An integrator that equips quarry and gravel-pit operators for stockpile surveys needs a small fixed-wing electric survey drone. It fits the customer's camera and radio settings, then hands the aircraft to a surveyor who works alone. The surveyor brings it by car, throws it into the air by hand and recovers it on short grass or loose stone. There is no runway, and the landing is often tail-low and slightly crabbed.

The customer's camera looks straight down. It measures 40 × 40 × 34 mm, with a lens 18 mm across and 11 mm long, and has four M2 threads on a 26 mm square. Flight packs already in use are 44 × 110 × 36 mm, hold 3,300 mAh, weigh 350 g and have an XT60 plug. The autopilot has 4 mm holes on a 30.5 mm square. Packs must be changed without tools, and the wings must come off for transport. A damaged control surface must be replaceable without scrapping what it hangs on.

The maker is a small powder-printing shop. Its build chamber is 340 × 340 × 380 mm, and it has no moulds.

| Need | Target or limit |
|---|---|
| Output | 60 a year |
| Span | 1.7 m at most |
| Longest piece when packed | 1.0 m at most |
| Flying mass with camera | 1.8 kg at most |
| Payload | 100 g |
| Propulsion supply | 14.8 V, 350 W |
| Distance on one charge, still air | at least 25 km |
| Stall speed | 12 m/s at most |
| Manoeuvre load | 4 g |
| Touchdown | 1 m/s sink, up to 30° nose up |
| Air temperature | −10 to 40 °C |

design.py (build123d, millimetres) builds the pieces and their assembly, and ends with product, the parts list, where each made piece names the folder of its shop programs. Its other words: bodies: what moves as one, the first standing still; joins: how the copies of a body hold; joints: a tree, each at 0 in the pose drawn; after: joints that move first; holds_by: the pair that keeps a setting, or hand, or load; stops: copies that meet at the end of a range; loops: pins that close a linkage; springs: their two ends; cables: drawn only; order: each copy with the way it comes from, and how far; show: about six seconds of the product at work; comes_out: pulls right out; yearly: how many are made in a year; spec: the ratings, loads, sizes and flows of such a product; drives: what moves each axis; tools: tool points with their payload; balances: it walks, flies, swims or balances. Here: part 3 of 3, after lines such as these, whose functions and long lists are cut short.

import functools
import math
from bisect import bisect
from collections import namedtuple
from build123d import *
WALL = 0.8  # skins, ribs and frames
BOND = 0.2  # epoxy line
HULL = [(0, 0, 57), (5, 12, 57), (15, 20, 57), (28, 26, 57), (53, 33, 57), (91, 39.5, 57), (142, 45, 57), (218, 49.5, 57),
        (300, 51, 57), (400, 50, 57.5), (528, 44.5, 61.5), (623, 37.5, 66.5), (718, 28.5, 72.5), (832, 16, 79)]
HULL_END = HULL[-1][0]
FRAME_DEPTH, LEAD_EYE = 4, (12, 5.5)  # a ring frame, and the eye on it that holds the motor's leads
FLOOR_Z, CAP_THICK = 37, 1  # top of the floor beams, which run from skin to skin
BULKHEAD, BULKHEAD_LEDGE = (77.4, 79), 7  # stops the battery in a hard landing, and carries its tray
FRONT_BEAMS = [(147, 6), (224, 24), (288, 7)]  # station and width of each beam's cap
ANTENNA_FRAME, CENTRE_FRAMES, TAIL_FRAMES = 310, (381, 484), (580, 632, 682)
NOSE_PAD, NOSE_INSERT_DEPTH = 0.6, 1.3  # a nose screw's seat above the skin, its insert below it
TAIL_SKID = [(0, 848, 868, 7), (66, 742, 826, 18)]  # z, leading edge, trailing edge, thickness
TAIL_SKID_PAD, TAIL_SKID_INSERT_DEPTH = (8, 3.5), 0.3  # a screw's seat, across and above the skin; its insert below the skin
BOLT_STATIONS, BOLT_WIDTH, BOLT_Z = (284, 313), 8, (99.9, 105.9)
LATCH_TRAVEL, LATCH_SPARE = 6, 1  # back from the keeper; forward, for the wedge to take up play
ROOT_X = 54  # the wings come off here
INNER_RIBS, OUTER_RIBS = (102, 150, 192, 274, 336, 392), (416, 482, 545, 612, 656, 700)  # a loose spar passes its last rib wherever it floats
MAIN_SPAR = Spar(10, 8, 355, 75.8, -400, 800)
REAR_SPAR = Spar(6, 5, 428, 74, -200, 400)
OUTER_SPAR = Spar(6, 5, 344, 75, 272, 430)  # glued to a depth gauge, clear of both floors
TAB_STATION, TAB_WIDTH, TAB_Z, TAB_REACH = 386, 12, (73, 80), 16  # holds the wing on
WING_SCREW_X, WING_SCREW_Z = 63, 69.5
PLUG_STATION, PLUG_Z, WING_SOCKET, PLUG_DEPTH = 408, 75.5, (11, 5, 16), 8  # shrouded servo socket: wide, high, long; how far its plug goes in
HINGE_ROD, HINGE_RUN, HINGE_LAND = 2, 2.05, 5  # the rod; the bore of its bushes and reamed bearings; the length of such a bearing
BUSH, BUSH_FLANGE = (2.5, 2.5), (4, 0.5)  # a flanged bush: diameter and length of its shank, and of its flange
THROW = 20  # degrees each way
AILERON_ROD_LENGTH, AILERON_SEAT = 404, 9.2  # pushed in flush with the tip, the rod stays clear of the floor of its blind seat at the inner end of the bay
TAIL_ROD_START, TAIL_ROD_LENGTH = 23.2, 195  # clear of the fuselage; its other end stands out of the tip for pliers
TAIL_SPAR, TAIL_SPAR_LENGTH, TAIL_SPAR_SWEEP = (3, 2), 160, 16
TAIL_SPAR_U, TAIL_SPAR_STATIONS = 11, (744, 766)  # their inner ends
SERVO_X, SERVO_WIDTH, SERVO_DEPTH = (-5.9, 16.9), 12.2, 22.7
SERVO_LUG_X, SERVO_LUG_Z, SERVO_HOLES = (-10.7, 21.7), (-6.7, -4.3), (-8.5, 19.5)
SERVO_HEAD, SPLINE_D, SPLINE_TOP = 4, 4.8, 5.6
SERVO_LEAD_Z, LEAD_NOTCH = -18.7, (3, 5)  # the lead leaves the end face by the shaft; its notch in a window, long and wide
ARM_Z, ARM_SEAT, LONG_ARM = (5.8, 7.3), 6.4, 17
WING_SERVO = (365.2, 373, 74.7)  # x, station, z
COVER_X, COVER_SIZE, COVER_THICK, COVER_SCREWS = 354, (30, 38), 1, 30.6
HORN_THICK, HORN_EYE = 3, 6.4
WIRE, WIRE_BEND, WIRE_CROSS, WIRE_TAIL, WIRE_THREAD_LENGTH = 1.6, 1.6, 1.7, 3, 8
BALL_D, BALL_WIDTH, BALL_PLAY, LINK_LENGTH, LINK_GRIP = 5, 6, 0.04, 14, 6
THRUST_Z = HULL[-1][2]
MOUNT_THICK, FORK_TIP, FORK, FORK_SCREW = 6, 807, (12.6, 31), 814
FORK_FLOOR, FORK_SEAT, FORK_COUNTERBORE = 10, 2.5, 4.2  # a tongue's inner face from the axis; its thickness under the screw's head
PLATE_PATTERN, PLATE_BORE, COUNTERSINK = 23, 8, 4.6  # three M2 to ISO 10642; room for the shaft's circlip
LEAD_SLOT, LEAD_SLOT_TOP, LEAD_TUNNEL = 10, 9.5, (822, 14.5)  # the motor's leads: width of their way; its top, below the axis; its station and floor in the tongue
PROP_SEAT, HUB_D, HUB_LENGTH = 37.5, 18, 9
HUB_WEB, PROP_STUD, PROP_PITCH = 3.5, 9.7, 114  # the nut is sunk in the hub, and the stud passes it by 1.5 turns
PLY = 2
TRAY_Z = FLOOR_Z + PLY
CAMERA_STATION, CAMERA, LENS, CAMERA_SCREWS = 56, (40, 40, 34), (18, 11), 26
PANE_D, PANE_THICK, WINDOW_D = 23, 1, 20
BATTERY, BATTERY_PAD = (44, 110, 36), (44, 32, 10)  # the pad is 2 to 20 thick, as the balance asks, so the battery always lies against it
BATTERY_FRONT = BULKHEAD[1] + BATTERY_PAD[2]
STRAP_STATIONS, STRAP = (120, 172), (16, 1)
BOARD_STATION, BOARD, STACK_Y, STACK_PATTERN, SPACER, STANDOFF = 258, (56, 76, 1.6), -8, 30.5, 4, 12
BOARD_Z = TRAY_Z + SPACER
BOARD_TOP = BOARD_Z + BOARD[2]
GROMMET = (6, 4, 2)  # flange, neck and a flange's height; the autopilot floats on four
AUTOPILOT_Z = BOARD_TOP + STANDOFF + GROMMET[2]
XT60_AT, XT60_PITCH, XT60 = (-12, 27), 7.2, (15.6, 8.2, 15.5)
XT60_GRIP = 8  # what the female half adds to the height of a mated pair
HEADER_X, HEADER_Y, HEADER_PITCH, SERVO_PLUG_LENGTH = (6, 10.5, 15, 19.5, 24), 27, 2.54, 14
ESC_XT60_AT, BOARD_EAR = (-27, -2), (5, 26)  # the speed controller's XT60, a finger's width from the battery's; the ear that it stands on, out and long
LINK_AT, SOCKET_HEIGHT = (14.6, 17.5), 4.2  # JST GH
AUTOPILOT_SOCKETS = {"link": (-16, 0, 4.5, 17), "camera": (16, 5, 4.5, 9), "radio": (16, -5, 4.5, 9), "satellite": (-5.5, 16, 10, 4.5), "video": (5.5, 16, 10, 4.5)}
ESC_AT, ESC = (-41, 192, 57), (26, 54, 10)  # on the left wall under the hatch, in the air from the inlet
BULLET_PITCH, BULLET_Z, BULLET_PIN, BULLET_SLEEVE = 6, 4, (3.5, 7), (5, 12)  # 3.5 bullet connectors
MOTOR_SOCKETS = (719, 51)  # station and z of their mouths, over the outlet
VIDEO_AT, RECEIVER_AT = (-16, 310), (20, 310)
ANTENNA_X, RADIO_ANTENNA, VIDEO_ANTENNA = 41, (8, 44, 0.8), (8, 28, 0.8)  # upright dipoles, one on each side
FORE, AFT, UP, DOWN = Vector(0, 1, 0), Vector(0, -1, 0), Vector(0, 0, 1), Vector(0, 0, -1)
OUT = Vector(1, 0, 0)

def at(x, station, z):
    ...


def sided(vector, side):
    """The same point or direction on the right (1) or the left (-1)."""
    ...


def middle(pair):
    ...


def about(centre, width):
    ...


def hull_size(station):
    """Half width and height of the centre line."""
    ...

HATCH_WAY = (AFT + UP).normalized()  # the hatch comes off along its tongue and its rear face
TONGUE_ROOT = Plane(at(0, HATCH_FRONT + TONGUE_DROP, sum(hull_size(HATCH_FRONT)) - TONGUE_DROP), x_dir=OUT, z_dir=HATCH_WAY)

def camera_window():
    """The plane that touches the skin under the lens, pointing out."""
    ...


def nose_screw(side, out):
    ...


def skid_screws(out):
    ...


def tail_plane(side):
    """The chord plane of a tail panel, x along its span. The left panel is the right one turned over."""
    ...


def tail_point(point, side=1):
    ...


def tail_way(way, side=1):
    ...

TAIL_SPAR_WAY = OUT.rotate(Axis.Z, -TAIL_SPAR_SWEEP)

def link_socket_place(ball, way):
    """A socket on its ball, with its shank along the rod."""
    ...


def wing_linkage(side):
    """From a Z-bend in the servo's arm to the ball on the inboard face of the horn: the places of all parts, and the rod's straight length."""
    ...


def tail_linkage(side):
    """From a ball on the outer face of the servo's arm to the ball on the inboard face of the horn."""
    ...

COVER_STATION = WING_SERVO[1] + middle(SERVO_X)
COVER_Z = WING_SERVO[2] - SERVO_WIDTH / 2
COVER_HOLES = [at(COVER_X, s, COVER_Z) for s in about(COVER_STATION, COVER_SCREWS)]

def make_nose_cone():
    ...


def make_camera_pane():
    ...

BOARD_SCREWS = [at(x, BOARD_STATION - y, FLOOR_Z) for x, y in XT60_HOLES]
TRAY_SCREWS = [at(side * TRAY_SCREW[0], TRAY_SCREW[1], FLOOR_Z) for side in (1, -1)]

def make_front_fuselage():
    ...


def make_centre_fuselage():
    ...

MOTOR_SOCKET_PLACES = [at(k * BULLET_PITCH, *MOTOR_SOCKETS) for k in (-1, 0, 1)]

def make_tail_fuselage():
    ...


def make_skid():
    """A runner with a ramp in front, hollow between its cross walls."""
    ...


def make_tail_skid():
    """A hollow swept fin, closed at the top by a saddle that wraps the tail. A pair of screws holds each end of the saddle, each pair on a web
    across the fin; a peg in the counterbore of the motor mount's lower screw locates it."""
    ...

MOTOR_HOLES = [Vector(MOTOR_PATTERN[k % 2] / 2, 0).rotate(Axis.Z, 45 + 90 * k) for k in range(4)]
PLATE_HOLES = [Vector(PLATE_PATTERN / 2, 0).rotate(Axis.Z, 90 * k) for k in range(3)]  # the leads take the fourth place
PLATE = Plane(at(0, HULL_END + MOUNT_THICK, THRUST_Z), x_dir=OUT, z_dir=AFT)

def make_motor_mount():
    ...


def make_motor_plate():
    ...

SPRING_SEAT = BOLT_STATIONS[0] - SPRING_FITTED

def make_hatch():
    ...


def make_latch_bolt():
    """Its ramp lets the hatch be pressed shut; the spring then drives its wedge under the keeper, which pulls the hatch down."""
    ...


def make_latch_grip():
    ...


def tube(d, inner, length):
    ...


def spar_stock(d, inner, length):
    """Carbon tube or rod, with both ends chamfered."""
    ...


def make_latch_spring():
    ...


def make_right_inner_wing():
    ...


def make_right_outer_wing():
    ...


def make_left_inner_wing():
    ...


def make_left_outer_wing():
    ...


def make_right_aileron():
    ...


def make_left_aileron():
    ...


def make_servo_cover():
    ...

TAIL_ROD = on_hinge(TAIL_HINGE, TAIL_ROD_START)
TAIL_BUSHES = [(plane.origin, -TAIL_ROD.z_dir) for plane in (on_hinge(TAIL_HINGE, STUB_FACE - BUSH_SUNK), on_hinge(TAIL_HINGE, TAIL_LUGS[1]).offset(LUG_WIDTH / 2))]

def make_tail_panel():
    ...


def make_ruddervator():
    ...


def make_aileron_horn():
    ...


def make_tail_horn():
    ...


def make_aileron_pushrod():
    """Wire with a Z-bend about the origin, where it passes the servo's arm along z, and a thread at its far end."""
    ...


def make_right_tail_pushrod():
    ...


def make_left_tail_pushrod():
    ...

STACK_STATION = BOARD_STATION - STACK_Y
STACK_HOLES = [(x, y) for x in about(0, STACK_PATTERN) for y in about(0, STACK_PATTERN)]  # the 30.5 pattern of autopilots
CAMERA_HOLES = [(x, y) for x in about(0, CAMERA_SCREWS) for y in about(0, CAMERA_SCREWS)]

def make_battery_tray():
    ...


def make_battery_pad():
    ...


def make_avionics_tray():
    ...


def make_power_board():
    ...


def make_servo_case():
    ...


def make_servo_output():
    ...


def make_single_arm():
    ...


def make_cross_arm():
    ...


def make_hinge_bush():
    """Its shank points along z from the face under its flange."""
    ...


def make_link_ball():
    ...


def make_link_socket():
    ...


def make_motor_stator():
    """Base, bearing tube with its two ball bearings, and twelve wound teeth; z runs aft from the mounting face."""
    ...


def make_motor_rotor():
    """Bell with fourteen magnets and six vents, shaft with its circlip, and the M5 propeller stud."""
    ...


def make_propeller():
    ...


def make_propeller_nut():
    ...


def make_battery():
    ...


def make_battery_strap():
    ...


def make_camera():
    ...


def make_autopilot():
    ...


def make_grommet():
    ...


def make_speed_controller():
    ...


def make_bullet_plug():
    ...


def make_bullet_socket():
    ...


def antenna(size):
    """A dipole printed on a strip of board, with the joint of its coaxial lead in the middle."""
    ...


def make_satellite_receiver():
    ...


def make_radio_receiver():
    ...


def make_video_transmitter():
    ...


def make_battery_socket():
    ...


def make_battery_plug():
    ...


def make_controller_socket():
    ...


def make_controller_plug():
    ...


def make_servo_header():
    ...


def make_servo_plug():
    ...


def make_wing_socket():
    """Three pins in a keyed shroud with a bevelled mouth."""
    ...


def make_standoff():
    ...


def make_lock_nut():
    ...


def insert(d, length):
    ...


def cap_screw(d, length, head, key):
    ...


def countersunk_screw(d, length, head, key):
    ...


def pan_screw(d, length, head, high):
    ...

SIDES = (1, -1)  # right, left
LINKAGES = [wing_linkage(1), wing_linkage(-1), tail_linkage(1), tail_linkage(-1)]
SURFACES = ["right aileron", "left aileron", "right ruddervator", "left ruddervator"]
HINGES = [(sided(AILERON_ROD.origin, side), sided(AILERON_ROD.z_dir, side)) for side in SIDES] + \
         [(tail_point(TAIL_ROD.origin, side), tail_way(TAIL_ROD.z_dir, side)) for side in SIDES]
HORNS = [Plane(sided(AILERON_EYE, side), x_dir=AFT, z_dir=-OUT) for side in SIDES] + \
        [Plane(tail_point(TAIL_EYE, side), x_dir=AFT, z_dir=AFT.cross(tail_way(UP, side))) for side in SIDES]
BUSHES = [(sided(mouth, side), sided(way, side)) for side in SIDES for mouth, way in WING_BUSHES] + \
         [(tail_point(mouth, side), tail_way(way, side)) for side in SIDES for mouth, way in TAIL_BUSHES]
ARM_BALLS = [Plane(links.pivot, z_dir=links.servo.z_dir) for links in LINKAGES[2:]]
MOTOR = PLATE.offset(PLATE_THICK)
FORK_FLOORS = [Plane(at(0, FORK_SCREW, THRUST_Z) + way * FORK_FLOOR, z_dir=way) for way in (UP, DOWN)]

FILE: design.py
COVER_SCREW_PLACES = [Plane(sided(place, side), z_dir=DOWN) for side in SIDES for place in COVER_HOLES]
WING_CONNECTORS = [Plane(at(side * ROOT_X, PLUG_STATION, PLUG_Z), x_dir=UP, z_dir=OUT * side) for side in SIDES]
BATTERY_SOCKET = at(XT60_AT[0], BOARD_STATION - XT60_AT[1], BOARD_TOP)
CONTROLLER_SOCKET = at(ESC_XT60_AT[0], BOARD_STATION - ESC_XT60_AT[1], BOARD_TOP)
XT60_TOP = BOARD_TOP + XT60[2] + XT60_GRIP
HEADERS = [at(x, BOARD_STATION - HEADER_Y, BOARD_TOP) for x in HEADER_X]
ESC_FRONT, ESC_REAR = about(ESC_AT[1], ESC[1])
ESC_SOCKETS = [at(ESC_AT[0] + BULLET_Z, ESC_FRONT, ESC_AT[2] + k * BULLET_PITCH) for k in (-1, 0, 1)]
ANTENNAS = [Plane(at(side * ANTENNA_X, ANTENNA_FRAME - WALL / 2, HULL[0][2]), x_dir=-OUT, z_dir=FORE) for side in SIDES]  # radio, video
SATELLITE_Z = TRAY_Z + CAMERA[2]  # on top of the camera, far from the battery's leads
STACK = [at(x, STACK_STATION - y, 0) for x, y in STACK_HOLES]


def along(start, way):
    return Location(Plane(start, z_dir=way))


def spar_place(spar, side=1):
    return along(at(side * spar.start, spar.station, spar.z), OUT * side)


if __name__ == "__main__":
    tail_panel, ruddervator, tail_horn, aileron_horn = make_tail_panel(), make_ruddervator(), make_tail_horn(), make_aileron_horn()
    servo_case, servo_output, single_arm, cross_arm = make_servo_case(), make_servo_output(), make_single_arm(), make_cross_arm()
    aileron_pushrod, link_ball, link_socket, servo_cover = make_aileron_pushrod(), make_link_ball(), make_link_socket(), make_servo_cover()
    outer_spar, tail_spar = spar_stock(OUTER_SPAR.d, OUTER_SPAR.bore, OUTER_SPAR.length), spar_stock(*TAIL_SPAR, TAIL_SPAR_LENGTH)
    aileron_rod, tail_rod = spar_stock(HINGE_ROD, 0, AILERON_ROD_LENGTH), spar_stock(HINGE_ROD, 0, TAIL_ROD_LENGTH)
    hinge_bush = make_hinge_bush()

    strap, header, servo_plug, wing_socket = make_battery_strap(), make_servo_header(), make_servo_plug(), make_wing_socket()
    bullet_plug, bullet_socket, grommet = make_bullet_plug(), make_bullet_socket(), make_grommet()
    spacer, standoff, link_nut = tube(6, 3.2, SPACER), make_standoff(), make_lock_nut()
    small_insert, wing_insert = insert(2, 4), insert(3, 5)
    small_screw, camera_screw, skid_screw = (pan_screw(2, length, 4, 1.6) for length in (5, 6, 8))
    servo_screw, stack_screw, autopilot_screw = pan_screw(2.2, 8, 4.2, 1.8), pan_screw(3, 12, 5.6, 2.4), pan_screw(3, 10, 5.6, 2.4)
    link_screw, ball_screw, mount_screw = (cap_screw(2, length, 3.8, 1.5) for length in (12, 10, 6))
    wing_screw, motor_screw, plate_screw = cap_screw(3, 8, 5.5, 2.5), cap_screw(3, 6, 5.5, 2.5), countersunk_screw(2, 6, 4.5, 1.3)

    assembly = Compound(children=[
        make_front_fuselage(),  # Front fuselage-1
        make_centre_fuselage(),  # Centre fuselage-1
        make_tail_fuselage(),  # Tail fuselage-1
        make_nose_cone(),  # Nose cone-1
        Location(camera_window().offset(-PANE_THICK)) * make_camera_pane(),  # Camera pane-1
        make_skid(),  # Skid-1
        make_tail_skid(),  # Tail skid-1
        *[Location(place) * small_insert for place in skid_screws(-TAIL_SKID_INSERT_DEPTH)],  # Skid insert
        *[Location(place) * skid_screw for place in skid_screws(TAIL_SKID_PAD[1])],  # Skid screw
        make_hatch(),  # Hatch-1
        make_latch_bolt(),  # Latch bolt-1
        make_latch_grip(),  # Latch grip-1
        along(at(0, SPRING_SEAT, middle(BOLT_Z)), AFT) * make_latch_spring(),  # Latch spring-1
        make_right_inner_wing(),  # Right inner wing-1
        make_left_inner_wing(),  # Left inner wing-1
        make_right_outer_wing(),  # Right outer wing-1
        make_left_outer_wing(),  # Left outer wing-1
        make_right_aileron(),  # Right aileron-1
        make_left_aileron(),  # Left aileron-1
        spar_place(MAIN_SPAR) * spar_stock(MAIN_SPAR.d, MAIN_SPAR.bore, MAIN_SPAR.length),  # Main spar-1
        spar_place(REAR_SPAR) * spar_stock(REAR_SPAR.d, REAR_SPAR.bore, REAR_SPAR.length),  # Rear spar-1
        *[spar_place(OUTER_SPAR, side) * outer_spar for side in SIDES],  # Outer spar
        *[along(*axis) * aileron_rod for axis in HINGES[:2]],  # Aileron hinge rod
        *[Location(tail_plane(side)) * tail_panel for side in SIDES],  # Tail panel
        *[Location(tail_plane(side)) * ruddervator for side in SIDES],  # Ruddervator
        *[along(tail_point(at(TAIL_SPAR_U, s, 0), side), tail_way(TAIL_SPAR_WAY, side)) * tail_spar for side in SIDES for s in TAIL_SPAR_STATIONS],  # Tail spar
        *[along(*axis) * tail_rod for axis in HINGES[2:]],  # Tail hinge rod
        *[along(*seat) * hinge_bush for seat in BUSHES],  # Hinge bush
        *[Location(place) * aileron_horn for place in HORNS[:2]],  # Aileron horn
        *[Location(place) * tail_horn for place in HORNS[2:]],  # Tail horn
        *[Location(links.servo) * servo_case for links in LINKAGES],  # Servo case
        *[Location(links.arm) * servo_output for links in LINKAGES],  # Servo output
        *[Location(links.arm) * single_arm for links in LINKAGES[:2]],  # Single arm
        *[Location(links.arm) * cross_arm for links in LINKAGES[2:]],  # Cross arm
        *[Location(links.arm.offset(ARM_SEAT)) * small_screw for links in LINKAGES],  # Arm screw
        *[Location(links.servo) * Pos(SERVO_HOLES[1], 0, SERVO_LUG_Z[1]) * servo_screw for links in LINKAGES[2:]],  # Servo screw
        *[Location(links.rod) * aileron_pushrod for links in LINKAGES[:2]],  # Aileron pushrod
        Location(LINKAGES[2].rod) * make_right_tail_pushrod(),  # Right tail pushrod-1
        Location(LINKAGES[3].rod) * make_left_tail_pushrod(),  # Left tail pushrod-1
        *[Location(links.link) * link_socket for links in LINKAGES],  # Link socket
        *[Location(links.ball) * link_ball for links in LINKAGES],  # Link ball
        *[along(links.ball.offset(-BALL_WIDTH / 2 - HORN_THICK).origin, -links.ball.z_dir) * link_screw for links in LINKAGES],  # Link screw
        *[Location(links.ball.offset(BALL_WIDTH / 2)) * link_nut for links in LINKAGES],  # Link nut
        *[Location(link_socket_place(ball, links.rod.z_dir)) * link_socket for ball, links in zip(ARM_BALLS, LINKAGES[2:])],  # Link socket
        *[Location(ball) * link_ball for ball in ARM_BALLS],  # Link ball
        *[Location(ball.offset(BALL_WIDTH / 2)) * ball_screw for ball in ARM_BALLS],  # Arm link screw
        *[along(ball.offset(ARM_Z[0] - ARM_Z[1] - BALL_WIDTH / 2).origin, -ball.z_dir) * link_nut for ball in ARM_BALLS],  # Link nut
        *[Pos(at(side * COVER_X, COVER_STATION, COVER_Z)) * servo_cover for side in SIDES],  # Servo cover
        *[Location(place) * small_insert for place in COVER_SCREW_PLACES],  # Cover insert
        *[Location(place.offset(COVER_THICK)) * small_screw for place in COVER_SCREW_PLACES],  # Cover screw
        *[along(at(side * WING_SCREW_X, TAB_STATION, TAB_Z[0]), DOWN) * wing_insert for side in SIDES],  # Wing insert
        *[along(at(side * WING_SCREW_X, TAB_STATION, WING_SCREW_Z), DOWN) * wing_screw for side in SIDES],  # Wing screw
        *[Location(place) * wing_socket for place in WING_CONNECTORS],  # Wing socket
        *[Location(place.offset(-PLUG_DEPTH)) * servo_plug for place in WING_CONNECTORS],  # Wing plug
        make_motor_mount(),  # Motor mount-1
        *[Location(place) * small_insert for place in FORK_FLOORS],  # Mount insert
        *[Location(place.offset(FORK_SEAT)) * mount_screw for place in FORK_FLOORS],  # Mount screw
        Location(PLATE) * make_motor_plate(),  # Motor plate-1
        *[Location(PLATE) * Pos(place) * small_insert for place in PLATE_HOLES],  # Plate insert
        *[Location(MOTOR.offset((4.5 - COUNTERSINK) / 2)) * Pos(place) * plate_screw for place in PLATE_HOLES],  # Plate screw
        Location(MOTOR) * make_motor_stator(),  # Motor stator-1
        Location(MOTOR) * make_motor_rotor(),  # Motor rotor-1
        *[Location(PLATE) * Pos(place) * Rot(180, 0, 0) * motor_screw for place in MOTOR_HOLES],  # Motor screw
        Location(MOTOR.offset(PROP_SEAT)) * make_propeller(),  # Propeller-1
        Location(MOTOR.offset(PROP_SEAT + HUB_WEB)) * make_propeller_nut(),  # Propeller nut-1
        *[Location(nose_screw(side, -NOSE_INSERT_DEPTH)) * small_insert for side in SIDES],  # Nose insert
        *[Location(nose_screw(side, NOSE_PAD)) * camera_screw for side in SIDES],  # Nose screw
        Pos(0, 0, FLOOR_Z) * make_battery_tray(),  # Battery tray-1
        Pos(at(0, CAMERA_STATION, TRAY_Z)) * make_camera(),  # Camera-1
        *[along(at(x, CAMERA_STATION + y, FLOOR_Z), DOWN) * camera_screw for x, y in CAMERA_HOLES],  # Camera screw
        Location(Plane(at(0, BULKHEAD[1], TRAY_Z + BATTERY[2] / 2), x_dir=OUT, z_dir=AFT)) * make_battery_pad(),  # Battery pad-1
        Pos(at(0, BATTERY_FRONT + BATTERY[1] / 2, TRAY_Z)) * make_battery(),  # Battery-1
        *[Pos(at(0, s, TRAY_Z)) * strap for s in STRAP_STATIONS],  # Battery strap
        Pos(0, 0, FLOOR_Z) * make_avionics_tray(),  # Avionics tray-1
        *[Pos(place) * small_insert for place in TRAY_SCREWS],  # Tray insert
        *[Pos(place + UP * PLY) * camera_screw for place in TRAY_SCREWS],  # Tray screw
        Pos(at(0, BOARD_STATION, BOARD_Z)) * make_power_board(),  # Power board-1
        *[Pos(place + UP * TRAY_Z) * spacer for place in STACK],  # Spacer
        *[Pos(place + UP * PLY) * spacer for place in BOARD_SCREWS],  # Spacer
        *[Pos(place) * wing_insert for place in BOARD_SCREWS],  # Board insert
        *[Pos(place + UP * (BOARD_TOP - FLOOR_Z)) * stack_screw for place in BOARD_SCREWS],  # Board screw
        *[Pos(place + UP * BOARD_TOP) * standoff for place in STACK],  # Standoff
        *[along(place + UP * FLOOR_Z, DOWN) * stack_screw for place in STACK],  # Stack screw
        Pos(at(0, STACK_STATION, AUTOPILOT_Z)) * make_autopilot(),  # Autopilot-1
        *[Pos(place + UP * AUTOPILOT_Z) * grommet for place in STACK],  # Grommet
        *[Pos(place + UP * (AUTOPILOT_Z + BOARD[2] + GROMMET[2])) * autopilot_screw for place in STACK],  # Autopilot screw
        Pos(BATTERY_SOCKET) * make_battery_socket(),  # Battery socket-1
        Location(Plane(BATTERY_SOCKET + UP * (XT60_TOP - BOARD_TOP), x_dir=OUT, z_dir=DOWN)) * make_battery_plug(),  # Battery plug-1
        Location(Plane(CONTROLLER_SOCKET, x_dir=AFT, z_dir=UP)) * make_controller_socket(),  # Controller socket-1
        Location(Plane(CONTROLLER_SOCKET + UP * (XT60_TOP - BOARD_TOP), x_dir=AFT, z_dir=DOWN)) * make_controller_plug(),  # Controller plug-1
        *[Pos(place) * header for place in HEADERS],  # Servo header
        *[Pos(place + UP * 2.5) * servo_plug for place in HEADERS],  # Servo plug
        Location(Plane(at(*ESC_AT), x_dir=UP, z_dir=OUT)) * make_speed_controller(),  # Speed controller-1
        *[along(place, FORE) * bullet_plug for place in ESC_SOCKETS],  # Bullet plug
        *[along(place, AFT) * bullet_plug for place in MOTOR_SOCKET_PLACES],  # Bullet plug
        *[along(place, AFT) * bullet_socket for place in MOTOR_SOCKET_PLACES],  # Bullet socket
        Pos(at(*VIDEO_AT, TRAY_Z)) * make_video_transmitter(),  # Video transmitter-1
        Pos(at(*RECEIVER_AT, TRAY_Z)) * make_radio_receiver(),  # Radio receiver-1
        Location(ANTENNAS[0]) * antenna(RADIO_ANTENNA),  # Radio antenna-1
        Location(ANTENNAS[1]) * antenna(VIDEO_ANTENNA),  # Video antenna-1
        Pos(at(0, CAMERA_STATION, SATELLITE_Z)) * make_satellite_receiver(),  # Satellite receiver-1
    ])


def xyz(vector):
    return [round(v, 4) for v in vector]


def copies(name, count, first=1):
    return [f"{name}-{k}" for k in range(first, first + count)]


def put(names, way=None, travel=30, **more):
    step = {"put": [names] if isinstance(names, str) else names, **more}
    return {**step, "from": xyz(way), "travel": travel} if way else step


def made(name, material, finish, **more):
    return {"folder": name.lower().replace(" ", "_"), "material": material, "finish": finish, **more}


def bought(name, material, finish, grams, **more):
    return {"bought": name, "material": material, "finish": finish, "grams": grams, **more}


def thread(d, pitch, start, end, male=False):
    return {"male": male, "d": d, "pitch": pitch, "from": list(start), "to": list(end)}


def carbon(d, inner, length):
    name = f"carbon fibre tube {d} x {inner} x {length}" if inner else f"carbon fibre rod {d} x {length}"
    return bought(name, "carbon fibre", "black plastic", round(1.55e-3 * math.pi / 4 * (d * d - inner * inner) * length, 1))


def wire_threads(links, bent):
    """A bent rod is threaded at its far end, a straight one at both."""
    far = Vector(WIRE_BEND + links.straight, 0, WIRE_CROSS / 2 + WIRE_BEND)
    ends = [(far, -OUT)] if bent else [(Vector(), UP), (UP * links.straight, DOWN)]
    return [thread(WIRE, 0.35, xyz(end), xyz(end + way * WIRE_THREAD_LENGTH), True) for end, way in ends]


SINTERED = {
    "#d5d5d3 plastic": ("Nose cone", "Front fuselage", "Centre fuselage", "Tail fuselage", "Skid", "Tail skid", "Right inner wing", "Left inner wing",
                        "Right outer wing", "Left outer wing", "Right aileron", "Left aileron", "Tail panel", "Ruddervator", "Servo cover"),
    "#ababab plastic": ("Hatch", "Motor mount"),
    "#555555 plastic": ("Latch bolt", "Latch grip"),
    "white plastic": ("Aileron horn", "Tail horn"),
}
SERVO = "9 g micro servo 5 V, 0.18 N m, 0.1 s per 60 degrees"
OUTRUNNER = "brushless outrunner motor 2216, 1600 rpm/V, 14.8 V 350 W"  # wound to suit the wide blades
BALL_LINK = "ball link M1.6, 5 mm ball with 2 mm bore"
ARMS = copies("Single arm", 2) + copies("Cross arm", 2)
HORN_COPIES = copies("Aileron horn", 2) + copies("Tail horn", 2)
PUSHRODS = copies("Aileron pushrod", 2) + ["Right tail pushrod-1", "Left tail pushrod-1"]
SURFACE_COPIES = ["Right aileron-1", "Left aileron-1", *copies("Ruddervator", 2)]
HANDS = ("Right", "Left")
BUSH_HOLDERS = [f"{hand} {part} wing-1" for hand in HANDS for part in ("inner", "outer")] + [panel for panel in copies("Tail panel", 2) for _ in TAIL_BUSHES]


def at_tail(k, *names):
    """Copies that only the ruddervators have."""
    return names if k > 1 else ()


def link_step(number, way):
    return put([f"Link socket-{number}", f"Link ball-{number}"], way, 12)


def horn_steps(k):
    links = LINKAGES[k]
    return [put(HORN_COPIES[k], -HORNS[k].y_dir, 30), put(f"Link screw-{k + 1}", -links.ball.z_dir, 16), put(f"Link nut-{k + 1}", links.ball.z_dir, 5)]


def bush_steps(k):
    """The two bushes of a hinge go in from open faces, before its surface is hung."""
    return [put(f"Hinge bush-{n + 1}", -BUSHES[n][1], 8) for n in (2 * k, 2 * k + 1)]


def tail_steps(k):
    """The spars stop on the floors of the fuselage's sockets, and the panel slides over them."""
    side, out = SIDES[k], tail_way(TAIL_SPAR_WAY, SIDES[k])
    steps = [put(f"Tail panel-{k + 1}"), *bush_steps(k + 2), put(f"Ruddervator-{k + 1}", tail_way(TAIL_ROD.x_dir, side), 20),
             put(f"Tail hinge rod-{k + 1}", HINGES[k + 2][1], TAIL_ROD_LENGTH + 5)]
    return [put(copies("Tail spar", 2, 2 * k + 1), out, 40), {"group": f"{HANDS[k]} tail", "steps": steps}, put(f"@{HANDS[k]} tail", out, TAIL_SPAR_LENGTH + 10)]


def tail_servo_steps(k):
    """A ball link is screwed on each end of the rod, and the front one bolted to the arm; the servo goes in lead first."""
    out, way = LINKAGES[k].servo.z_dir, LINKAGES[k].rod.z_dir
    pushrod = [put(PUSHRODS[k]), link_step(k + 1, way), link_step(k + 3, -way), put(f"Arm link screw-{k - 1}", out, 12), put(ARMS[k], -out, 10),
               put(f"Link nut-{k + 3}", -out, 5)]
    return [put([f"Servo case-{k + 1}", f"Servo output-{k + 1}"], out, 35), put(f"Servo screw-{k - 1}", out, 15),
            {"group": f"{SURFACES[k]} pushrod", "steps": pushrod}, put(f"@{SURFACES[k]} pushrod", out, 15), put(f"Arm screw-{k + 1}", out, 10), *horn_steps(k)]


def wing_steps(k):
    """The servo's lead goes plug first through the ribs to the root, where it is plugged in by hand before the wing is pushed home."""
    out, hand, name = OUT * SIDES[k], HANDS[k], SURFACES[k]
    outer = [put(f"{hand} outer wing-1"), put(f"Outer spar-{k + 1}", -out, 310)]
    pushrod = [put(PUSHRODS[k]), put(ARMS[k], along=PUSHRODS[k]), link_step(k + 1, -LINKAGES[k].link.x_dir)]
    servo = [put([f"Servo case-{k + 1}", f"Servo output-{k + 1}"]), {"group": f"{name} pushrod", "steps": pushrod},
             put(f"@{name} pushrod", out, 15), put(f"Arm screw-{k + 1}", out, 10)]
    steps = [put(f"{hand} inner wing-1"), put(copies("Cover insert", 2, 2 * k + 1), DOWN, 10),
             {"group": f"{hand} outer wing", "steps": outer}, put(f"@{hand} outer wing", out, 150), *bush_steps(k),
             put(SURFACE_COPIES[k], AFT, 30), put(f"Aileron hinge rod-{k + 1}", HINGES[k][1], AILERON_ROD_LENGTH + 10),
             {"group": f"{name} servo", "steps": servo}, put(f"@{name} servo", DOWN, 25), *horn_steps(k),
             put(f"Servo cover-{k + 1}", path=[xyz(DOWN * 1.4), xyz(out * -10), xyz(DOWN * 15)]), put(copies("Cover screw", 2, 2 * k + 1), DOWN, 10)]
    return [{"group": f"{hand} wing", "steps": steps}, put(f"Wing plug-{k + 1}", out, 15), put(f"@{hand} wing", out, 360), put(f"Wing screw-{k + 1}", DOWN, 15)]


AIRFRAME_STEPS = [
    put("Front fuselage-1"),
    *[put(f"Nose insert-{k + 1}", nose_screw(side, 0).z_dir, 10) for k, side in enumerate(SIDES)],
    put(copies("Tray insert", 2) + copies("Board insert", 2), UP, 80),
    put("Battery tray-1", path=[xyz(UP * (PLY - BOND)), xyz(AFT * 320)]),
    put("Battery pad-1", path=[[0, -28, 0], [0, 0, 80]]),
    *[put(name, path=[[0, 6, 0], [-side * 25, 0, 6], [0, 40, 0], [0, 0, 80]]) for name, side in zip(("Radio antenna-1", "Video antenna-1"), SIDES)],
    put("Camera-1", path=[[0, 0, 11.5], [0, 20, 0]]),
    put(copies("Camera screw", 4), DOWN, 10),
    put("Satellite receiver-1", UP, 40),
    {"group": "centre", "steps": [put("Centre fuselage-1"), put(copies("Wing insert", 2), DOWN, 10),
                                  put("Wing socket-1", OUT, 20), put("Wing socket-2", -OUT, 20)]},
    put("@centre", AFT, 30),
    put("Skid-1", DOWN, 15),
    {"group": "motor", "steps": [put("Motor mount-1"), put(copies("Plate insert", 3), AFT, 10), put("Motor plate-1", AFT, 10), put(copies("Plate screw", 3), AFT, 10),
                                 put(["Motor stator-1", "Motor rotor-1"], AFT, 15), put(copies("Motor screw", 4), FORE, 40)]},
    {"group": "tail", "steps": [put("Tail fuselage-1"), put("Mount insert-1", UP, 15), put("Mount insert-2", DOWN, 15),
                                *[put(f"Skid insert-{k + 1}", place.z_dir, 10) for k, place in enumerate(skid_screws(0))],
                                put(copies("Bullet socket", 3), path=[[0, -22, 0], [0, 0, -20]]), *tail_steps(0), *tail_steps(1),
                                *tail_servo_steps(2), *tail_servo_steps(3), put("@motor", AFT, 35), put("Mount screw-1", UP, 15), put("Mount screw-2", DOWN, 15),
                                put(copies("Bullet plug", 3, 4), path=[[0, -14, 0], [0, 0, -20]]), put("Tail skid-1", DOWN, 25),
                                *[put(f"Skid screw-{k + 1}", place.z_dir, 15) for k, place in enumerate(skid_screws(0))]]},
    put("@tail", AFT, 30),
    {"group": "power board", "steps": [put("Power board-1"), put(["Battery socket-1", "Controller socket-1", *copies("Servo header", 5)], UP, 10)]},
    {"group": "autopilot", "steps": [put("Autopilot-1"), put(copies("Grommet", 4), UP, 8)]},
    {"group": "avionics", "steps": [put("Avionics tray-1"), put(copies("Stack screw", 4), DOWN, 20), put(copies("Spacer", 6), UP, 15), put("@power board", UP, 15),
                                    put(copies("Standoff", 4), UP, 15), put("@autopilot", UP, 15), put(copies("Autopilot screw", 4), UP, 15),
                                    put(["Video transmitter-1", "Radio receiver-1"], UP, 15)]},
    put("@avionics", path=[[0, 0, 6], [0, 32, 0], [0, 0, 85]]),
    put(copies("Tray screw", 2) + copies("Board screw", 2), UP, 80),
    put("Speed controller-1", path=[[6, 0, 0], [0, 0, 70]]),
    put("Controller plug-1", UP, 60),  # soldered to the controller's leads on the bench
    put(copies("Bullet plug", 3), path=[[0, 8, 0], [10, 0, 0], [0, 0, 70]]),
    put(copies("Servo plug", 5), UP, 70),
    {"group": "nose", "steps": [put("Nose cone-1"), put("Camera pane-1", camera_window().z_dir, 10)]},
    put("@nose", FORE, 70),
    *[put(f"Nose screw-{k + 1}", nose_screw(side, 0).z_dir, 10) for k, side in enumerate(SIDES)],
    put("Main spar-1", OUT, 470),
    put("Rear spar-1", OUT, 270),
    *wing_steps(0),
    *wing_steps(1),
    put("Battery-1", path=[[0, -18, 0], [0, 0, 80]]),
    put(copies("Battery strap", 2), in_place="threaded"),  # they lie open in the tray from the start and are closed here
    put("Propeller-1", AFT, 20),  # while the pack is unplugged, so that the motor cannot start
    put("Propeller nut-1", AFT, 15),
    put("Battery plug-1", UP, 60),
]


def lead(d, colours, *points):
    """Cores side by side. A point is x, station, z and, at will, their direction and the line they lie in, which is otherwise level."""
    places = [at(*p[:3]) for p in points]
    ways = [(p[3] if len(p) > 3 else places[min(k + 1, len(places) - 1)] - places[max(k - 1, 0)]).normalized() for k, p in enumerate(points)]
    rows = []
    for point, way in zip(points, ways):
        row = point[4] if len(point) > 4 else way.cross(UP).normalized()
        rows.append(-row if rows and row.dot(rows[-1]) < 0 else row)
    shifts = [(k - (len(colours) - 1) / 2) * (d + CORE_GAP) for k in range(len(colours))]
    return [{"d": d, "finish": f"{colour} rubber", "through": [["frame", xyz(place + row * shift), xyz(way)] for place, way, row in zip(places, ways, rows)]}
            for colour, shift in zip(colours, shifts)]


def from_header(k):
    x, station = HEADER_X[k], BOARD_STATION - HEADER_Y
    return (x, station, BOARD_TOP + 2.5 + SERVO_PLUG_LENGTH, UP, FORE), (x, station + 18, 84 + k % 2 * 2, AFT), (x, station + 60, 84 + k % 2 * 2, AFT)


def servo_exit(links):
    """Where a servo's lead enters its case."""
    end = links.servo.from_local_coords((SERVO_X[0], 0, SERVO_LEAD_Z))
    return end.X, -end.Y, end.Z, links.servo.x_dir, UP


def aileron_leads(side, header):
    """To the socket in the root, and from its plug to the servo, with a loop in the first bay that lets the plug be drawn 50 out."""
    socket, plug, out = side * (ROOT_X - WING_SOCKET[2]), side * (ROOT_X - PLUG_DEPTH + SERVO_PLUG_LENGTH), OUT * side
    servo, z = servo_exit(wing_linkage(side)), WING_SERVO[2]
    return [*lead(*SERVO_LEAD, *from_header(header), (side * 24, 330, 68), (side * 28, MAIN_SPAR.station, 64), (side * 28, 392, 70), (socket, PLUG_STATION, PLUG_Z, out)),
            *lead(*SERVO_LEAD, (plug, PLUG_STATION, PLUG_Z, out, AFT * side), (side * 76, 399, 76, FORE, UP), (side * 76, 378, 76, FORE, UP), (side * 82, 371, 76, out, UP),
                  (side * 88, 378, 76, AFT, UP), (side * 88, 396, 76, AFT, UP), (side * 102, 404, 76, out, UP), (side * INNER_RIBS[2], 400, 75.5, out, UP),
                  (side * 274, 395, 75.2, out, UP), (side * 334, 369, 75, out + FORE * 0.4, UP), (side * 343, servo[1] - 3.7, z, out, UP), servo)]


def tail_lead(side, header):
    return lead(*SERVO_LEAD, *from_header(header), (side * 16, 330, 69), (side * 20, MAIN_SPAR.station, 64), (side * 20, REAR_SPAR.station, 64),
                (side * 18, TAIL_FRAMES[0], 70), (side * 11, 660, 71), servo_exit(tail_linkage(side)))


def on_frame(station):
    """Where the motor's leads lie on a ring frame, or in its eye."""
    half, mid = hull_size(station)
    return 0, station, mid - half + WALL + FRAME_DEPTH + LEAD_EYE[1] / 2


def on_autopilot(socket, way):
    x, y = AUTOPILOT_SOCKETS[socket][:2]
    return x, STACK_STATION - y, AUTOPILOT_Z + BOARD[2] + SOCKET_HEIGHT, way, FORE if abs(x) > abs(y) else OUT


def controller_lead(colour, pin, crown, slope, z):
    """From the front (-1) or rear (1) pin of its XT60 to the speed controller, in a bow that lets the plug be drawn."""
    start = (CONTROLLER_SOCKET.X, pin * XT60_PITCH / 2 - CONTROLLER_SOCKET.Y, XT60_TOP, UP, OUT)
    return lead(POWER_WIRE, [colour], start, (*crown, FORE - OUT * 0.15), (*slope, FORE * 0.3 - OUT * 0.4 + DOWN), (ESC_LEAD_X, ESC_REAR, z, FORE))


def antenna_lead(place, x, station):
    """From the coaxial socket of a radio module to its antenna."""
    end = place.offset(2.2).origin
    inward = OUT * -math.copysign(1, end.X)
    return lead(COAX, ["black"], (x, station, TRAY_Z + BOARD[2] + 1.5, UP, OUT), (end.X + 8 * inward.X, -end.Y - 7, end.Z - 3, FORE - inward * 2 + UP), (end.X, -end.Y, end.Z, AFT))


# Electrics
#   14.8 V, 24 A (30 A for seconds): battery > 12 AWG leads > XT60 > two shunts on the power board > 40 A fuse > a second XT60 > 14 AWG leads > 40 A speed controller.
#     The board's outlet is the female half, so no live pin is bare and the battery's plug does not fit it.
#     The pack has no cut-out, which would take the controls with it: the speed controller cuts the motor at low voltage, and the charger reads each cell and the thermistor.
#   5 V, 5 A for the servos: shunts > 3 A fuse > step-down converter > a 1.1 A resettable fuse for each of four headers; 2.6 A with all stalled.
#   5 V, 3 A for the avionics: shunts > 1 A fuse > a converter of its own > the autopilot's link; 1 A. It stays up if a servo shorts, and both rails if the motor's fuse blows.
#   Propeller motor: speed controller > bullet plugs under the hatch > three 16 AWG silicone wires, 20 A rms each, through the frames' eyes > bullet plugs over the outlet >
#     the motor's own 16 AWG leads, inside the tail and the mount. The controller senses the rotor from them and brakes it; its signal comes from header 1.
#   Left aileron, left and right ruddervator, right aileron: headers 2 to 5, 0.65 A each at stall; the aileron leads part at keyed plugs in the wing roots.
#     Every header has its signal on the rear pin and ground on the front one.
#   Autopilot: eleven-wire link with, from the right, 5 V and ground doubled, five outputs, battery voltage and current; it feeds and reads both receivers, the camera and the video transmitter.
#   Radio receiver and video transmitter: each a coaxial lead to an upright dipole, right and left, inside the nylon shell and 45 ahead of the carbon spar.
#   Stop: the arming switch of the radio and the failsafe cut the throttle; pulling the battery's XT60 cuts everything.
BATTERY_WIRE, POWER_WIRE, PHASE_WIRE, SIGNAL_WIRE, COAX, CORE_GAP = 4.4, 3.5, 3, 0.8, 1.13, 0.1  # over the insulation
SERVO_LEAD = (1.1, ("orange", "red", "brown"))  # signal, 5 V, ground
SERIAL_LEAD = (SIGNAL_WIRE, ("red", "yellow", "white", "black"))
PHASES = ("red", "yellow", "black")
ESC_LEAD_X = ESC_AT[0] + BULLET_Z

CABLES = [
    *[core for x, colour in zip(about(XT60_AT[0], XT60_PITCH), ("black", "red")) for core in lead(
        BATTERY_WIRE, [colour], (x, BATTERY_FRONT + BATTERY[1] - 5, TRAY_Z + BATTERY[2], UP, OUT), (x, -BATTERY_SOCKET.Y - 19, 93, AFT),
        (x, -BATTERY_SOCKET.Y, XT60_TOP, DOWN, OUT))],
    *controller_lead("black", -1, (-28, 245.5, 79), (-32, 233, 68), 57), *controller_lead("red", 1, (-28, 246, 85), (-33, 232, 76), 65),
    *lead(PHASE_WIRE, PHASES, (ESC_LEAD_X, ESC_FRONT - BULLET_SLEEVE[1], ESC_AT[2], FORE, UP * BULLET_PITCH / (PHASE_WIRE + CORE_GAP)), (-35, 138, 55, FORE + DOWN * 0.4, UP),
          (-33.5, 122, 39, DOWN + OUT * 0.2, FORE), (-12, FRONT_BEAMS[0][0], 25.5, AFT + OUT * 0.4), (0, FRONT_BEAMS[1][0], 17), (0, FRONT_BEAMS[2][0], 15.5),
          *[on_frame(station) for station in (MAIN_SPAR.station, CENTRE_FRAMES[0], REAR_SPAR.station, CENTRE_FRAMES[1], *TAIL_FRAMES)],
          (0, MOTOR_SOCKETS[0] - BULLET_SLEEVE[1] - 2, MOTOR_SOCKETS[1], AFT, OUT * BULLET_PITCH / (PHASE_WIRE + CORE_GAP))),
    *lead(PHASE_WIRE, PHASES, (0, MOTOR_SOCKETS[0] + BULLET_SLEEVE[1], MOTOR_SOCKETS[1], AFT, OUT * BULLET_PITCH / (PHASE_WIRE + CORE_GAP)), (1, 752, 55), (3, 770, 65),
          (0, FORK_SCREW - 4, THRUST_Z - 1, AFT), (0, LEAD_TUNNEL[0] + 2, THRUST_Z - 6.5), (0, HULL_END + 2, THRUST_Z - 12), (0, -MOTOR.origin.Y + 1.5, THRUST_Z - 12.8, AFT)),
    *lead(SERVO_LEAD[0], ("white", "black"), from_header(0)[0], (0, 238, 75, -OUT), (-20, 239, 68), (-34, 234, 52), (ESC_LEAD_X, ESC_REAR, 49, FORE)),
    *aileron_leads(-1, 1), *tail_lead(-1, 2), *tail_lead(1, 3), *aileron_leads(1, 4),
    *lead(SIGNAL_WIRE, (*["white"] * 7, "black", "black", "red", "red"), (LINK_AT[0], BOARD_STATION - LINK_AT[1], BOARD_TOP + SOCKET_HEIGHT, UP, OUT),
          (LINK_AT[0] - 2, 243, 72), (-7, 262, 79), on_autopilot("link", DOWN)),
    *lead(*SERIAL_LEAD, (11, CAMERA_STATION + 4, SATELLITE_Z + 1.5, OUT), (24, 66, 72.5), (27.5, BULKHEAD[0], 63, AFT), (30, 120, 62), (31, 200, 62),
          (31, 236, 68), (19, 244, 77), (4, 244, 79), (-3, 248, 74), on_autopilot("satellite", DOWN)),
    *lead(*SERIAL_LEAD, on_autopilot("video", UP), (3, 260, 72, AFT), (-4, 286, 69), (-10, 298, 55), (VIDEO_AT[0], VIDEO_AT[1] - 10.5, TRAY_Z + BOARD[2], DOWN, OUT)),
    *lead(*SERIAL_LEAD, on_autopilot("radio", UP), (21, 279, 71), (23, 298, 58), (RECEIVER_AT[0] + 3, RECEIVER_AT[1] - 7, TRAY_Z + BOARD[2], DOWN, OUT)),
    *lead(*SERIAL_LEAD, (CAMERA[0] / 2, CAMERA_STATION + 8, 55, OUT), (27.5, BULKHEAD[0], 55, AFT), (30, 120, 55), (33, 200, 55), (35, 242, 60), (25, 258, 72),
          on_autopilot("camera", DOWN)),
    *antenna_lead(ANTENNAS[0], RECEIVER_AT[0], RECEIVER_AT[1] + 5), *antenna_lead(ANTENNAS[1], VIDEO_AT[0] + 6, VIDEO_AT[1] + 9.5),
]

product = {
    "name": "Fixed-wing survey drone",
    "yearly": 60,
    "pieces": {
        **{name: made(name, "PA12", finish) for finish, names in SINTERED.items() for name in names},
        **{name: made(name, "plywood", "plywood") for name in ("Battery tray", "Avionics tray")},
        **{name: made(name, "stainless steel 304", "stainless steel", threads=wire_threads(links, name == "Aileron pushrod"))
           for name, links in zip(("Aileron pushrod", "Right tail pushrod", "Left tail pushrod"), LINKAGES[1:])},
        "Motor plate": made("Motor plate", "aluminium 6061-T6", "aluminium"),
        "Camera pane": made("Camera pane", "acrylic", "clear"),
        "Battery pad": made("Battery pad", "foam", "black foam"),
        "Latch spring": made("Latch spring", "stainless steel 304", "stainless steel"),
        "Power board": made("Power board", "FR4", "#1c4f9c plastic"),
        "Main spar": carbon(MAIN_SPAR.d, MAIN_SPAR.bore, MAIN_SPAR.length),
        "Rear spar": carbon(REAR_SPAR.d, REAR_SPAR.bore, REAR_SPAR.length),
        "Outer spar": carbon(OUTER_SPAR.d, OUTER_SPAR.bore, OUTER_SPAR.length),
        "Tail spar": carbon(*TAIL_SPAR, TAIL_SPAR_LENGTH),
        "Aileron hinge rod": carbon(HINGE_ROD, 0, AILERON_ROD_LENGTH),
        "Tail hinge rod": carbon(HINGE_ROD, 0, TAIL_ROD_LENGTH),
        "Hinge bush": bought(f"flanged brass bush for a {HINGE_ROD} mm shaft, {HINGE_RUN} x {BUSH[0]} x {BUSH[1] + BUSH_FLANGE[1]:g}", "brass", "brass", 0.07),
        "Servo case": bought(SERVO, "PC", "#2121c8 plastic", 8.5),
        "Servo output": bought(SERVO, "acetal (POM)", "white plastic", 0.5, threads=[thread(2, 0.4, (0, 0, SPLINE_TOP), (0, 0, SPLINE_TOP - 6))]),
        "Single arm": bought("single servo arm for a 4.8 spline", "PA6", "#e6e6e6 plastic", 0.2),
        "Cross arm": bought("cross servo arm for a 4.8 spline", "PA6", "#e6e6e6 plastic", 0.4),
        # the rod cuts its own thread in the nylon, which locks it, and whole turns set the neutral
        "Link socket": bought(BALL_LINK, "PA6", "white plastic", 0.2, threads=[thread(WIRE, 0.35, (LINK_LENGTH, 0, 0), (LINK_LENGTH - LINK_GRIP - 1.5, 0, 0))]),
        "Link ball": bought(BALL_LINK, "brass", "brass", 0.4),
        "Motor stator": bought(OUTRUNNER, "aluminium", "#3c3c3c paint", 42,
                               threads=[thread(3, 0.5, xyz(p), xyz(p + UP * 6)) for p in MOTOR_HOLES]),
        "Motor rotor": bought(OUTRUNNER, "steel", "#505050 paint", 28, threads=[thread(5, 0.8, (0, 0, PROP_SEAT + PROP_STUD), (0, 0, PROP_SEAT + 2), True)]),
        "Propeller": bought("wide-chord pusher propeller 5.5 x 4.5 inch, 5 mm bore, recessed hub", "PA6-GF30", "black plastic", 6),
        "Propeller nut": bought("low flanged lock nut M5", "aluminium", "black paint", 0.6, threads=[thread(5, 0.8, (0, 0, 0), (0, 0, 5))]),
        "Battery": bought("lithium polymer flight battery pack 4S 14.8 V 3300 mAh 30 C with thermistor and balance lead", "PVC", "#2a2a2e plastic", 350),
        "Battery strap": bought("rubberised hook-and-loop battery strap 16 x 250", "fabric", "#c0281e fabric", 3),
        "Battery socket": bought("XT60 board connector, male, 60 A", "PA6", "yellow plastic", 3.5),
        "Battery plug": bought("XT60 cable connector, female, 60 A", "PA6", "yellow plastic", 3.5),
        "Controller socket": bought("XT60 board connector, female, 60 A", "PA6", "yellow plastic", 3.5),
        "Controller plug": bought("XT60 cable connector, male, 60 A", "PA6", "yellow plastic", 3.5),
        "Camera": bought("mapping camera 12 MP 5 V 2 W with trigger and video out", "aluminium", "black plastic", 90,
                         threads=[thread(2, 0.4, (x, y, 0), (x, y, 5)) for x, y in CAMERA_HOLES]),
        "Autopilot": bought("autopilot module with gyros, accelerometers and barometer, 30.5 pattern, 5 V 1 W", "FR4", "#1c4f9c plastic", 8),
        "Speed controller": bought("brushless speed controller 40 A 2-4S with brake and low-voltage cut-off", "PVC", "#b02020 plastic", 26),
        "Bullet plug": bought("bullet connector 3.5, male, sleeved, 50 A", "brass", "black plastic", 0.6),
        "Bullet socket": bought("bullet connector 3.5, female, sleeved, 50 A", "brass", "black plastic", 0.6),
        "Grommet": bought("silicone damping grommet M3 for a 4 mm hole", "silicone", "#c0281e rubber", 0.1),
        "Radio antenna": bought("self-adhesive dipole antenna 2.4 GHz with coaxial lead and U.FL plug", "FR4", "black plastic", 0.8),
        "Video antenna": bought("self-adhesive dipole antenna 5.8 GHz with coaxial lead and U.FL plug", "FR4", "black plastic", 0.6),
        "Satellite receiver": bought("GNSS receiver module with compass 5 V 0.2 W", "FR4", "#c9a57a plastic", 8),
        "Radio receiver": bought("radio control receiver module 2.4 GHz 5 V 0.3 W", "FR4", "green plastic", 1.5),
        "Video transmitter": bought("video transmitter module 5.8 GHz 5 V 1.5 W", "FR4", "#333333 plastic", 4),
        "Servo header": bought("pin header 1 x 3, 2.54", "PA6", "black plastic", 0.2),
        "Servo plug": bought("3-pin servo connector 2.54, 3 A", "PA6", "black plastic", 0.4),
        "Wing socket": bought("3-pin shrouded servo socket 2.54, 3 A", "PA6", "black plastic", 0.8),
        "Wing plug": bought("3-pin servo connector 2.54, 3 A", "PA6", "black plastic", 0.4),
        "Spacer": bought("nylon spacer 6 x 3.2 x 4", "PA6", "white plastic", 0.1),
        "Standoff": bought("aluminium hexagon standoff M3 x 12", "aluminium", "aluminium", 0.7, threads=[thread(3, 0.5, (0, 0, 0), (0, 0, STANDOFF))]),
        **{name: {"bought": "INSERT M2x4"} for name in ("Cover insert", "Mount insert", "Nose insert", "Tray insert", "Plate insert", "Skid insert")},
        **{name: {"bought": "ISO7045 M2x5"} for name in ("Arm screw", "Cover screw")},
        **{name: {"bought": "ISO7045 M2x6"} for name in ("Nose screw", "Camera screw", "Tray screw")},
        **{name: {"bought": "INSERT M3x5"} for name in ("Wing insert", "Board insert")},
        **{name: {"bought": "ISO7045 M3x12"} for name in ("Stack screw", "Board screw")},
        "Wing screw": {"bought": "ISO4762 M3x8"},
        "Motor screw": {"bought": "ISO4762 M3x6"},
        "Plate screw": {"bought": "ISO10642 M2x6"},
        "Skid screw": {"bought": "ISO7045 M2x8"},
        "Arm link screw": {"bought": "ISO4762 M2x10"},
        "Servo screw": {"bought": "TAPPING 2.2x8"},
        "Link screw": {"bought": "ISO4762 M2x12"},
        "Link nut": {"bought": "ISO10511 M2"},
        "Mount screw": {"bought": "ISO4762 M2x6", "finish": "blackened steel"},
        "Autopilot screw": {"bought": "ISO7045 M3x10"},
    },
    "bodies": {
        "frame": ["Front fuselage-1"],
        **{name: [SURFACE_COPIES[k], HORN_COPIES[k], f"Link ball-{k + 1}", f"Link screw-{k + 1}", f"Link nut-{k + 1}", *at_tail(k, f"Tail hinge rod-{k - 1}")]
           for k, name in enumerate(SURFACES)},
        **{f"{name} arm": [f"Servo output-{k + 1}", ARMS[k], f"Arm screw-{k + 1}", *at_tail(k, f"Link ball-{k + 3}", f"Arm link screw-{k - 1}", f"Link nut-{k + 3}")]
           for k, name in enumerate(SURFACES)},
        **{f"{name} pushrod": [PUSHRODS[k], f"Link socket-{k + 1}", *at_tail(k, f"Link socket-{k + 3}")] for k, name in enumerate(SURFACES)},
        "propeller": ["Motor rotor-1", "Propeller-1", "Propeller nut-1"],
        "hatch": ["Hatch-1", "Latch spring-1"],
        "latch": ["Latch bolt-1", "Latch grip-1"],
    },
    "joins": [
        ["Front fuselage-1", "Centre fuselage-1", "glue"], ["Centre fuselage-1", "Tail fuselage-1", "glue"],
        ["Skid-1", "Front fuselage-1", "glue"], ["Skid-1", "Centre fuselage-1", "glue"], ["Battery tray-1", "Front fuselage-1", "glue"],
        ["Latch grip-1", "Latch bolt-1", "glue"], ["Camera pane-1", "Nose cone-1", "glue"],
        *[[name, "Tail fuselage-1", "glue"] for name in copies("Bullet socket", 3)],
        *[[horn, surface, "glue"] for horn, surface in zip(HORN_COPIES, SURFACE_COPIES)],
        *[[bush, holder, "glue"] for bush, holder in zip(copies("Hinge bush", len(BUSHES)), BUSH_HOLDERS)],
        # spars are glued in the collars next to the joint, which a brush reaches; the deeper collars only carry them
        *[join for k, hand in enumerate(HANDS) for join in (
            [f"{hand} inner wing-1", f"{hand} outer wing-1", "glue"], [f"Outer spar-{k + 1}", f"{hand} inner wing-1", "glue"],
            [f"Outer spar-{k + 1}", f"{hand} outer wing-1", "glue"], [f"Tail panel-{k + 1}", "Tail fuselage-1", "glue"],
            *[[spar, other, "glue"] for spar in copies("Tail spar", 2, 2 * k + 1) for other in (f"Tail panel-{k + 1}", "Tail fuselage-1")])],
        # hot glue, which peels off when one is changed; a hinge rod has one dab at its outer end, so that the nylon can grow and shrink along it
        *[join for k, hand in enumerate(HANDS) for join in (
            [f"Servo case-{k + 1}", f"{hand} inner wing-1", "glue"], [f"Servo case-{k + 3}", "Tail fuselage-1", "glue"], [f"Wing socket-{k + 1}", "Centre fuselage-1", "glue"],
            [f"Aileron hinge rod-{k + 1}", f"{hand} outer wing-1", "glue"], [f"Tail hinge rod-{k + 1}", f"Ruddervator-{k + 1}", "glue"])],
        # double-sided tape, without its thickness
        ["Satellite receiver-1", "Camera-1", "glue"], *[[unit, "Avionics tray-1", "glue"] for unit in ("Video transmitter-1", "Radio receiver-1")],
        *[[unit, "Front fuselage-1", "glue"] for unit in ("Speed controller-1", "Battery pad-1", "Radio antenna-1", "Video antenna-1")],
        *[[name, "Power board-1", "solder"] for name in ("Battery socket-1", "Controller socket-1", *copies("Servo header", 5))],
        # plugs hold by their sprung contacts and pull off by hand
        ["Battery plug-1", "Battery socket-1", "press"], ["Controller plug-1", "Controller socket-1", "press"],
        *[[plug, header, "press"] for plug, header in zip(copies("Servo plug", 5), copies("Servo header", 5))],
        *[[plug, "Speed controller-1", "press"] for plug in copies("Bullet plug", 3)],
        *[[plug, socket, "press"] for plug, socket in zip(copies("Bullet plug", 3, 4) + copies("Wing plug", 2), copies("Bullet socket", 3) + copies("Wing socket", 2))],
        # the straps are buckled round battery and tray, and open by hand
        *[[name, other, "tie"] for name in copies("Battery strap", 2) for other in ("Battery-1", "Battery tray-1")],
        # the inserts are melted in, and their knurls stand 0.2 proud of the hole
        *[[name, "Front fuselage-1", "press"] for name in copies("Nose insert", 2) + copies("Tray insert", 2) + copies("Board insert", 2)],
        *[[name, "Centre fuselage-1", "press"] for name in copies("Wing insert", 2)], *[[name, "Motor mount-1", "press"] for name in copies("Plate insert", 3)],
        *[[name, "Tail fuselage-1", "press"] for name in copies("Mount insert", 2) + copies("Skid insert", 4)],
        *[[name, f"{hand} inner wing-1", "press"] for k, hand in enumerate(HANDS) for name in copies("Cover insert", 2, 2 * k + 1)],
    ],
    "joints": [
        *[{"name": name, "type": "hinge", "on": "frame", "moves": name, "at": xyz(place), "axis": xyz(way * side), "range": [-THROW, THROW]}  # plus: trailing edge down
          for name, (place, way), side in zip(SURFACES, HINGES, SIDES * 2)],
        *[{"name": f"{name} servo", "type": "hinge", "on": "frame", "moves": f"{name} arm", "at": xyz(links.servo.origin), "axis": xyz(links.servo.z_dir)}
          for name, links in zip(SURFACES, LINKAGES)],
        *[{"name": f"{name} link", "type": "ball", "on": name, "moves": f"{name} pushrod", "at": xyz(links.ball.origin), "axis": xyz(links.link.x_dir)}
          for name, links in zip(SURFACES, LINKAGES)],
        {"name": "propeller", "type": "hinge", "on": "frame", "moves": "propeller", "at": xyz(MOTOR.origin), "axis": xyz(AFT)},
        {"name": "hatch", "type": "slide", "on": "frame", "moves": "hatch", "at": xyz(TONGUE_ROOT.origin), "axis": xyz(HATCH_WAY), "range": [0, 120],
         "after": {"latch": LATCH_TRAVEL}, "comes_out": True, "holds_by": ["Latch bolt-1", "Front fuselage-1"]},
        {"name": "latch", "type": "slide", "on": "hatch", "moves": "latch", "at": xyz(at(0, BOLT_STATIONS[0], middle(BOLT_Z))), "axis": xyz(FORE), "range": [0, LATCH_TRAVEL]},
    ],
    "stops": [{"joint": "latch", "at": 0, "between": ["Latch bolt-1", "Front fuselage-1"]}, {"joint": "latch", "at": LATCH_TRAVEL, "between": ["Latch grip-1", "Hatch-1"]}],
    "loops": [{"between": [f"{name} pushrod", f"{name} arm"], "type": "ball", "at": xyz(links.pivot), "axis": xyz(links.servo.z_dir)} for name, links in zip(SURFACES, LINKAGES)],
    "springs": [{"copy": "Latch spring-1", "from": ["hatch", xyz(at(0, SPRING_SEAT, middle(BOLT_Z)))], "to": ["latch", xyz(at(0, BOLT_STATIONS[0], middle(BOLT_Z)))]}],
    "drives": [
        *[{"joint": name, "by": [f"Servo case-{k + 1}", f"Servo output-{k + 1}"], "rated": 0.08, "peak": 0.24, "speed": 400}  # at the surface, through its linkage
          for k, name in enumerate(SURFACES)],
        {"joint": "propeller", "by": ["Motor stator-1", "Motor rotor-1"], "rated": 0.13, "peak": 0.17, "speed": 132000},
    ],
    "tools": [{"on": "Battery tray-1", "at": xyz(at(0, CAMERA_STATION, TRAY_Z - LENS[1])), "payload_kg": 0.1}],
    "balances": True,
    "cables": CABLES,
    "order": [
        {"group": "airframe", "steps": AIRFRAME_STEPS},
        put("Hatch-1"),
        put("Latch spring-1", AFT, 50),
        put("Latch bolt-1", AFT, 40),
        put("Latch grip-1", UP, 15),
        # it is the hatch that is set on the airframe, with its bolt drawn back
        put("@airframe", -HATCH_WAY, 60, aside={name: xyz(FORE * LATCH_TRAVEL) for name in ("Latch bolt-1", "Latch grip-1")}),
    ],
    "show": [
        {"move": {"propeller": 540, "right aileron": THROW, "left aileron": -THROW}, "seconds": 1, "steady": True},  # roll
        {"move": {"propeller": 1260, "right aileron": -THROW, "left aileron": THROW}, "seconds": 1.2, "steady": True},
        {"move": {"propeller": 1980, "right aileron": 0, "left aileron": 0, "right ruddervator": -THROW, "left ruddervator": -THROW}, "seconds": 1.2, "steady": True},  # pitch
        {"move": {"propeller": 2700, "right ruddervator": THROW, "left ruddervator": THROW}, "seconds": 1.2, "steady": True},
        {"move": {"propeller": 3420, "right ruddervator": THROW, "left ruddervator": -THROW}, "seconds": 1.2, "steady": True},  # yaw
        {"move": {"propeller": 3960, "right ruddervator": 0, "left ruddervator": 0}, "seconds": 0.8, "steady": True},
    ],
    "spec": {
        "size": [1500, 890, None], "volts": 14.8, "watts": 350,
        "grams": 1300,
        "loads": [{"on": "Latch grip-1", "newtons": 15, "way": xyz(FORE)},  # a thumb
                  {"on": "Motor rotor-1", "newtons": 12.5, "way": xyz(FORE)},  # full thrust
                  {"on": "Tail skid-1", "newtons": 103, "way": xyz(Vector(20, -45, 90).normalized()), "at": xyz(at(0, middle(TAIL_SKID[0][1:3]), 0))},  # a crabbed touchdown, tail first at 1 m/s
                  *[{"on": f"{hand} inner wing-1", "newtons": 28, "way": xyz(UP), "at": xyz(at(side * 336, MAIN_SPAR.station, MAIN_SPAR.z))}  # lift at 4 g; it is spread along the wing and opposed by the aircraft's own mass
                    for hand, side in zip(HANDS, SIDES)]],
    },
}
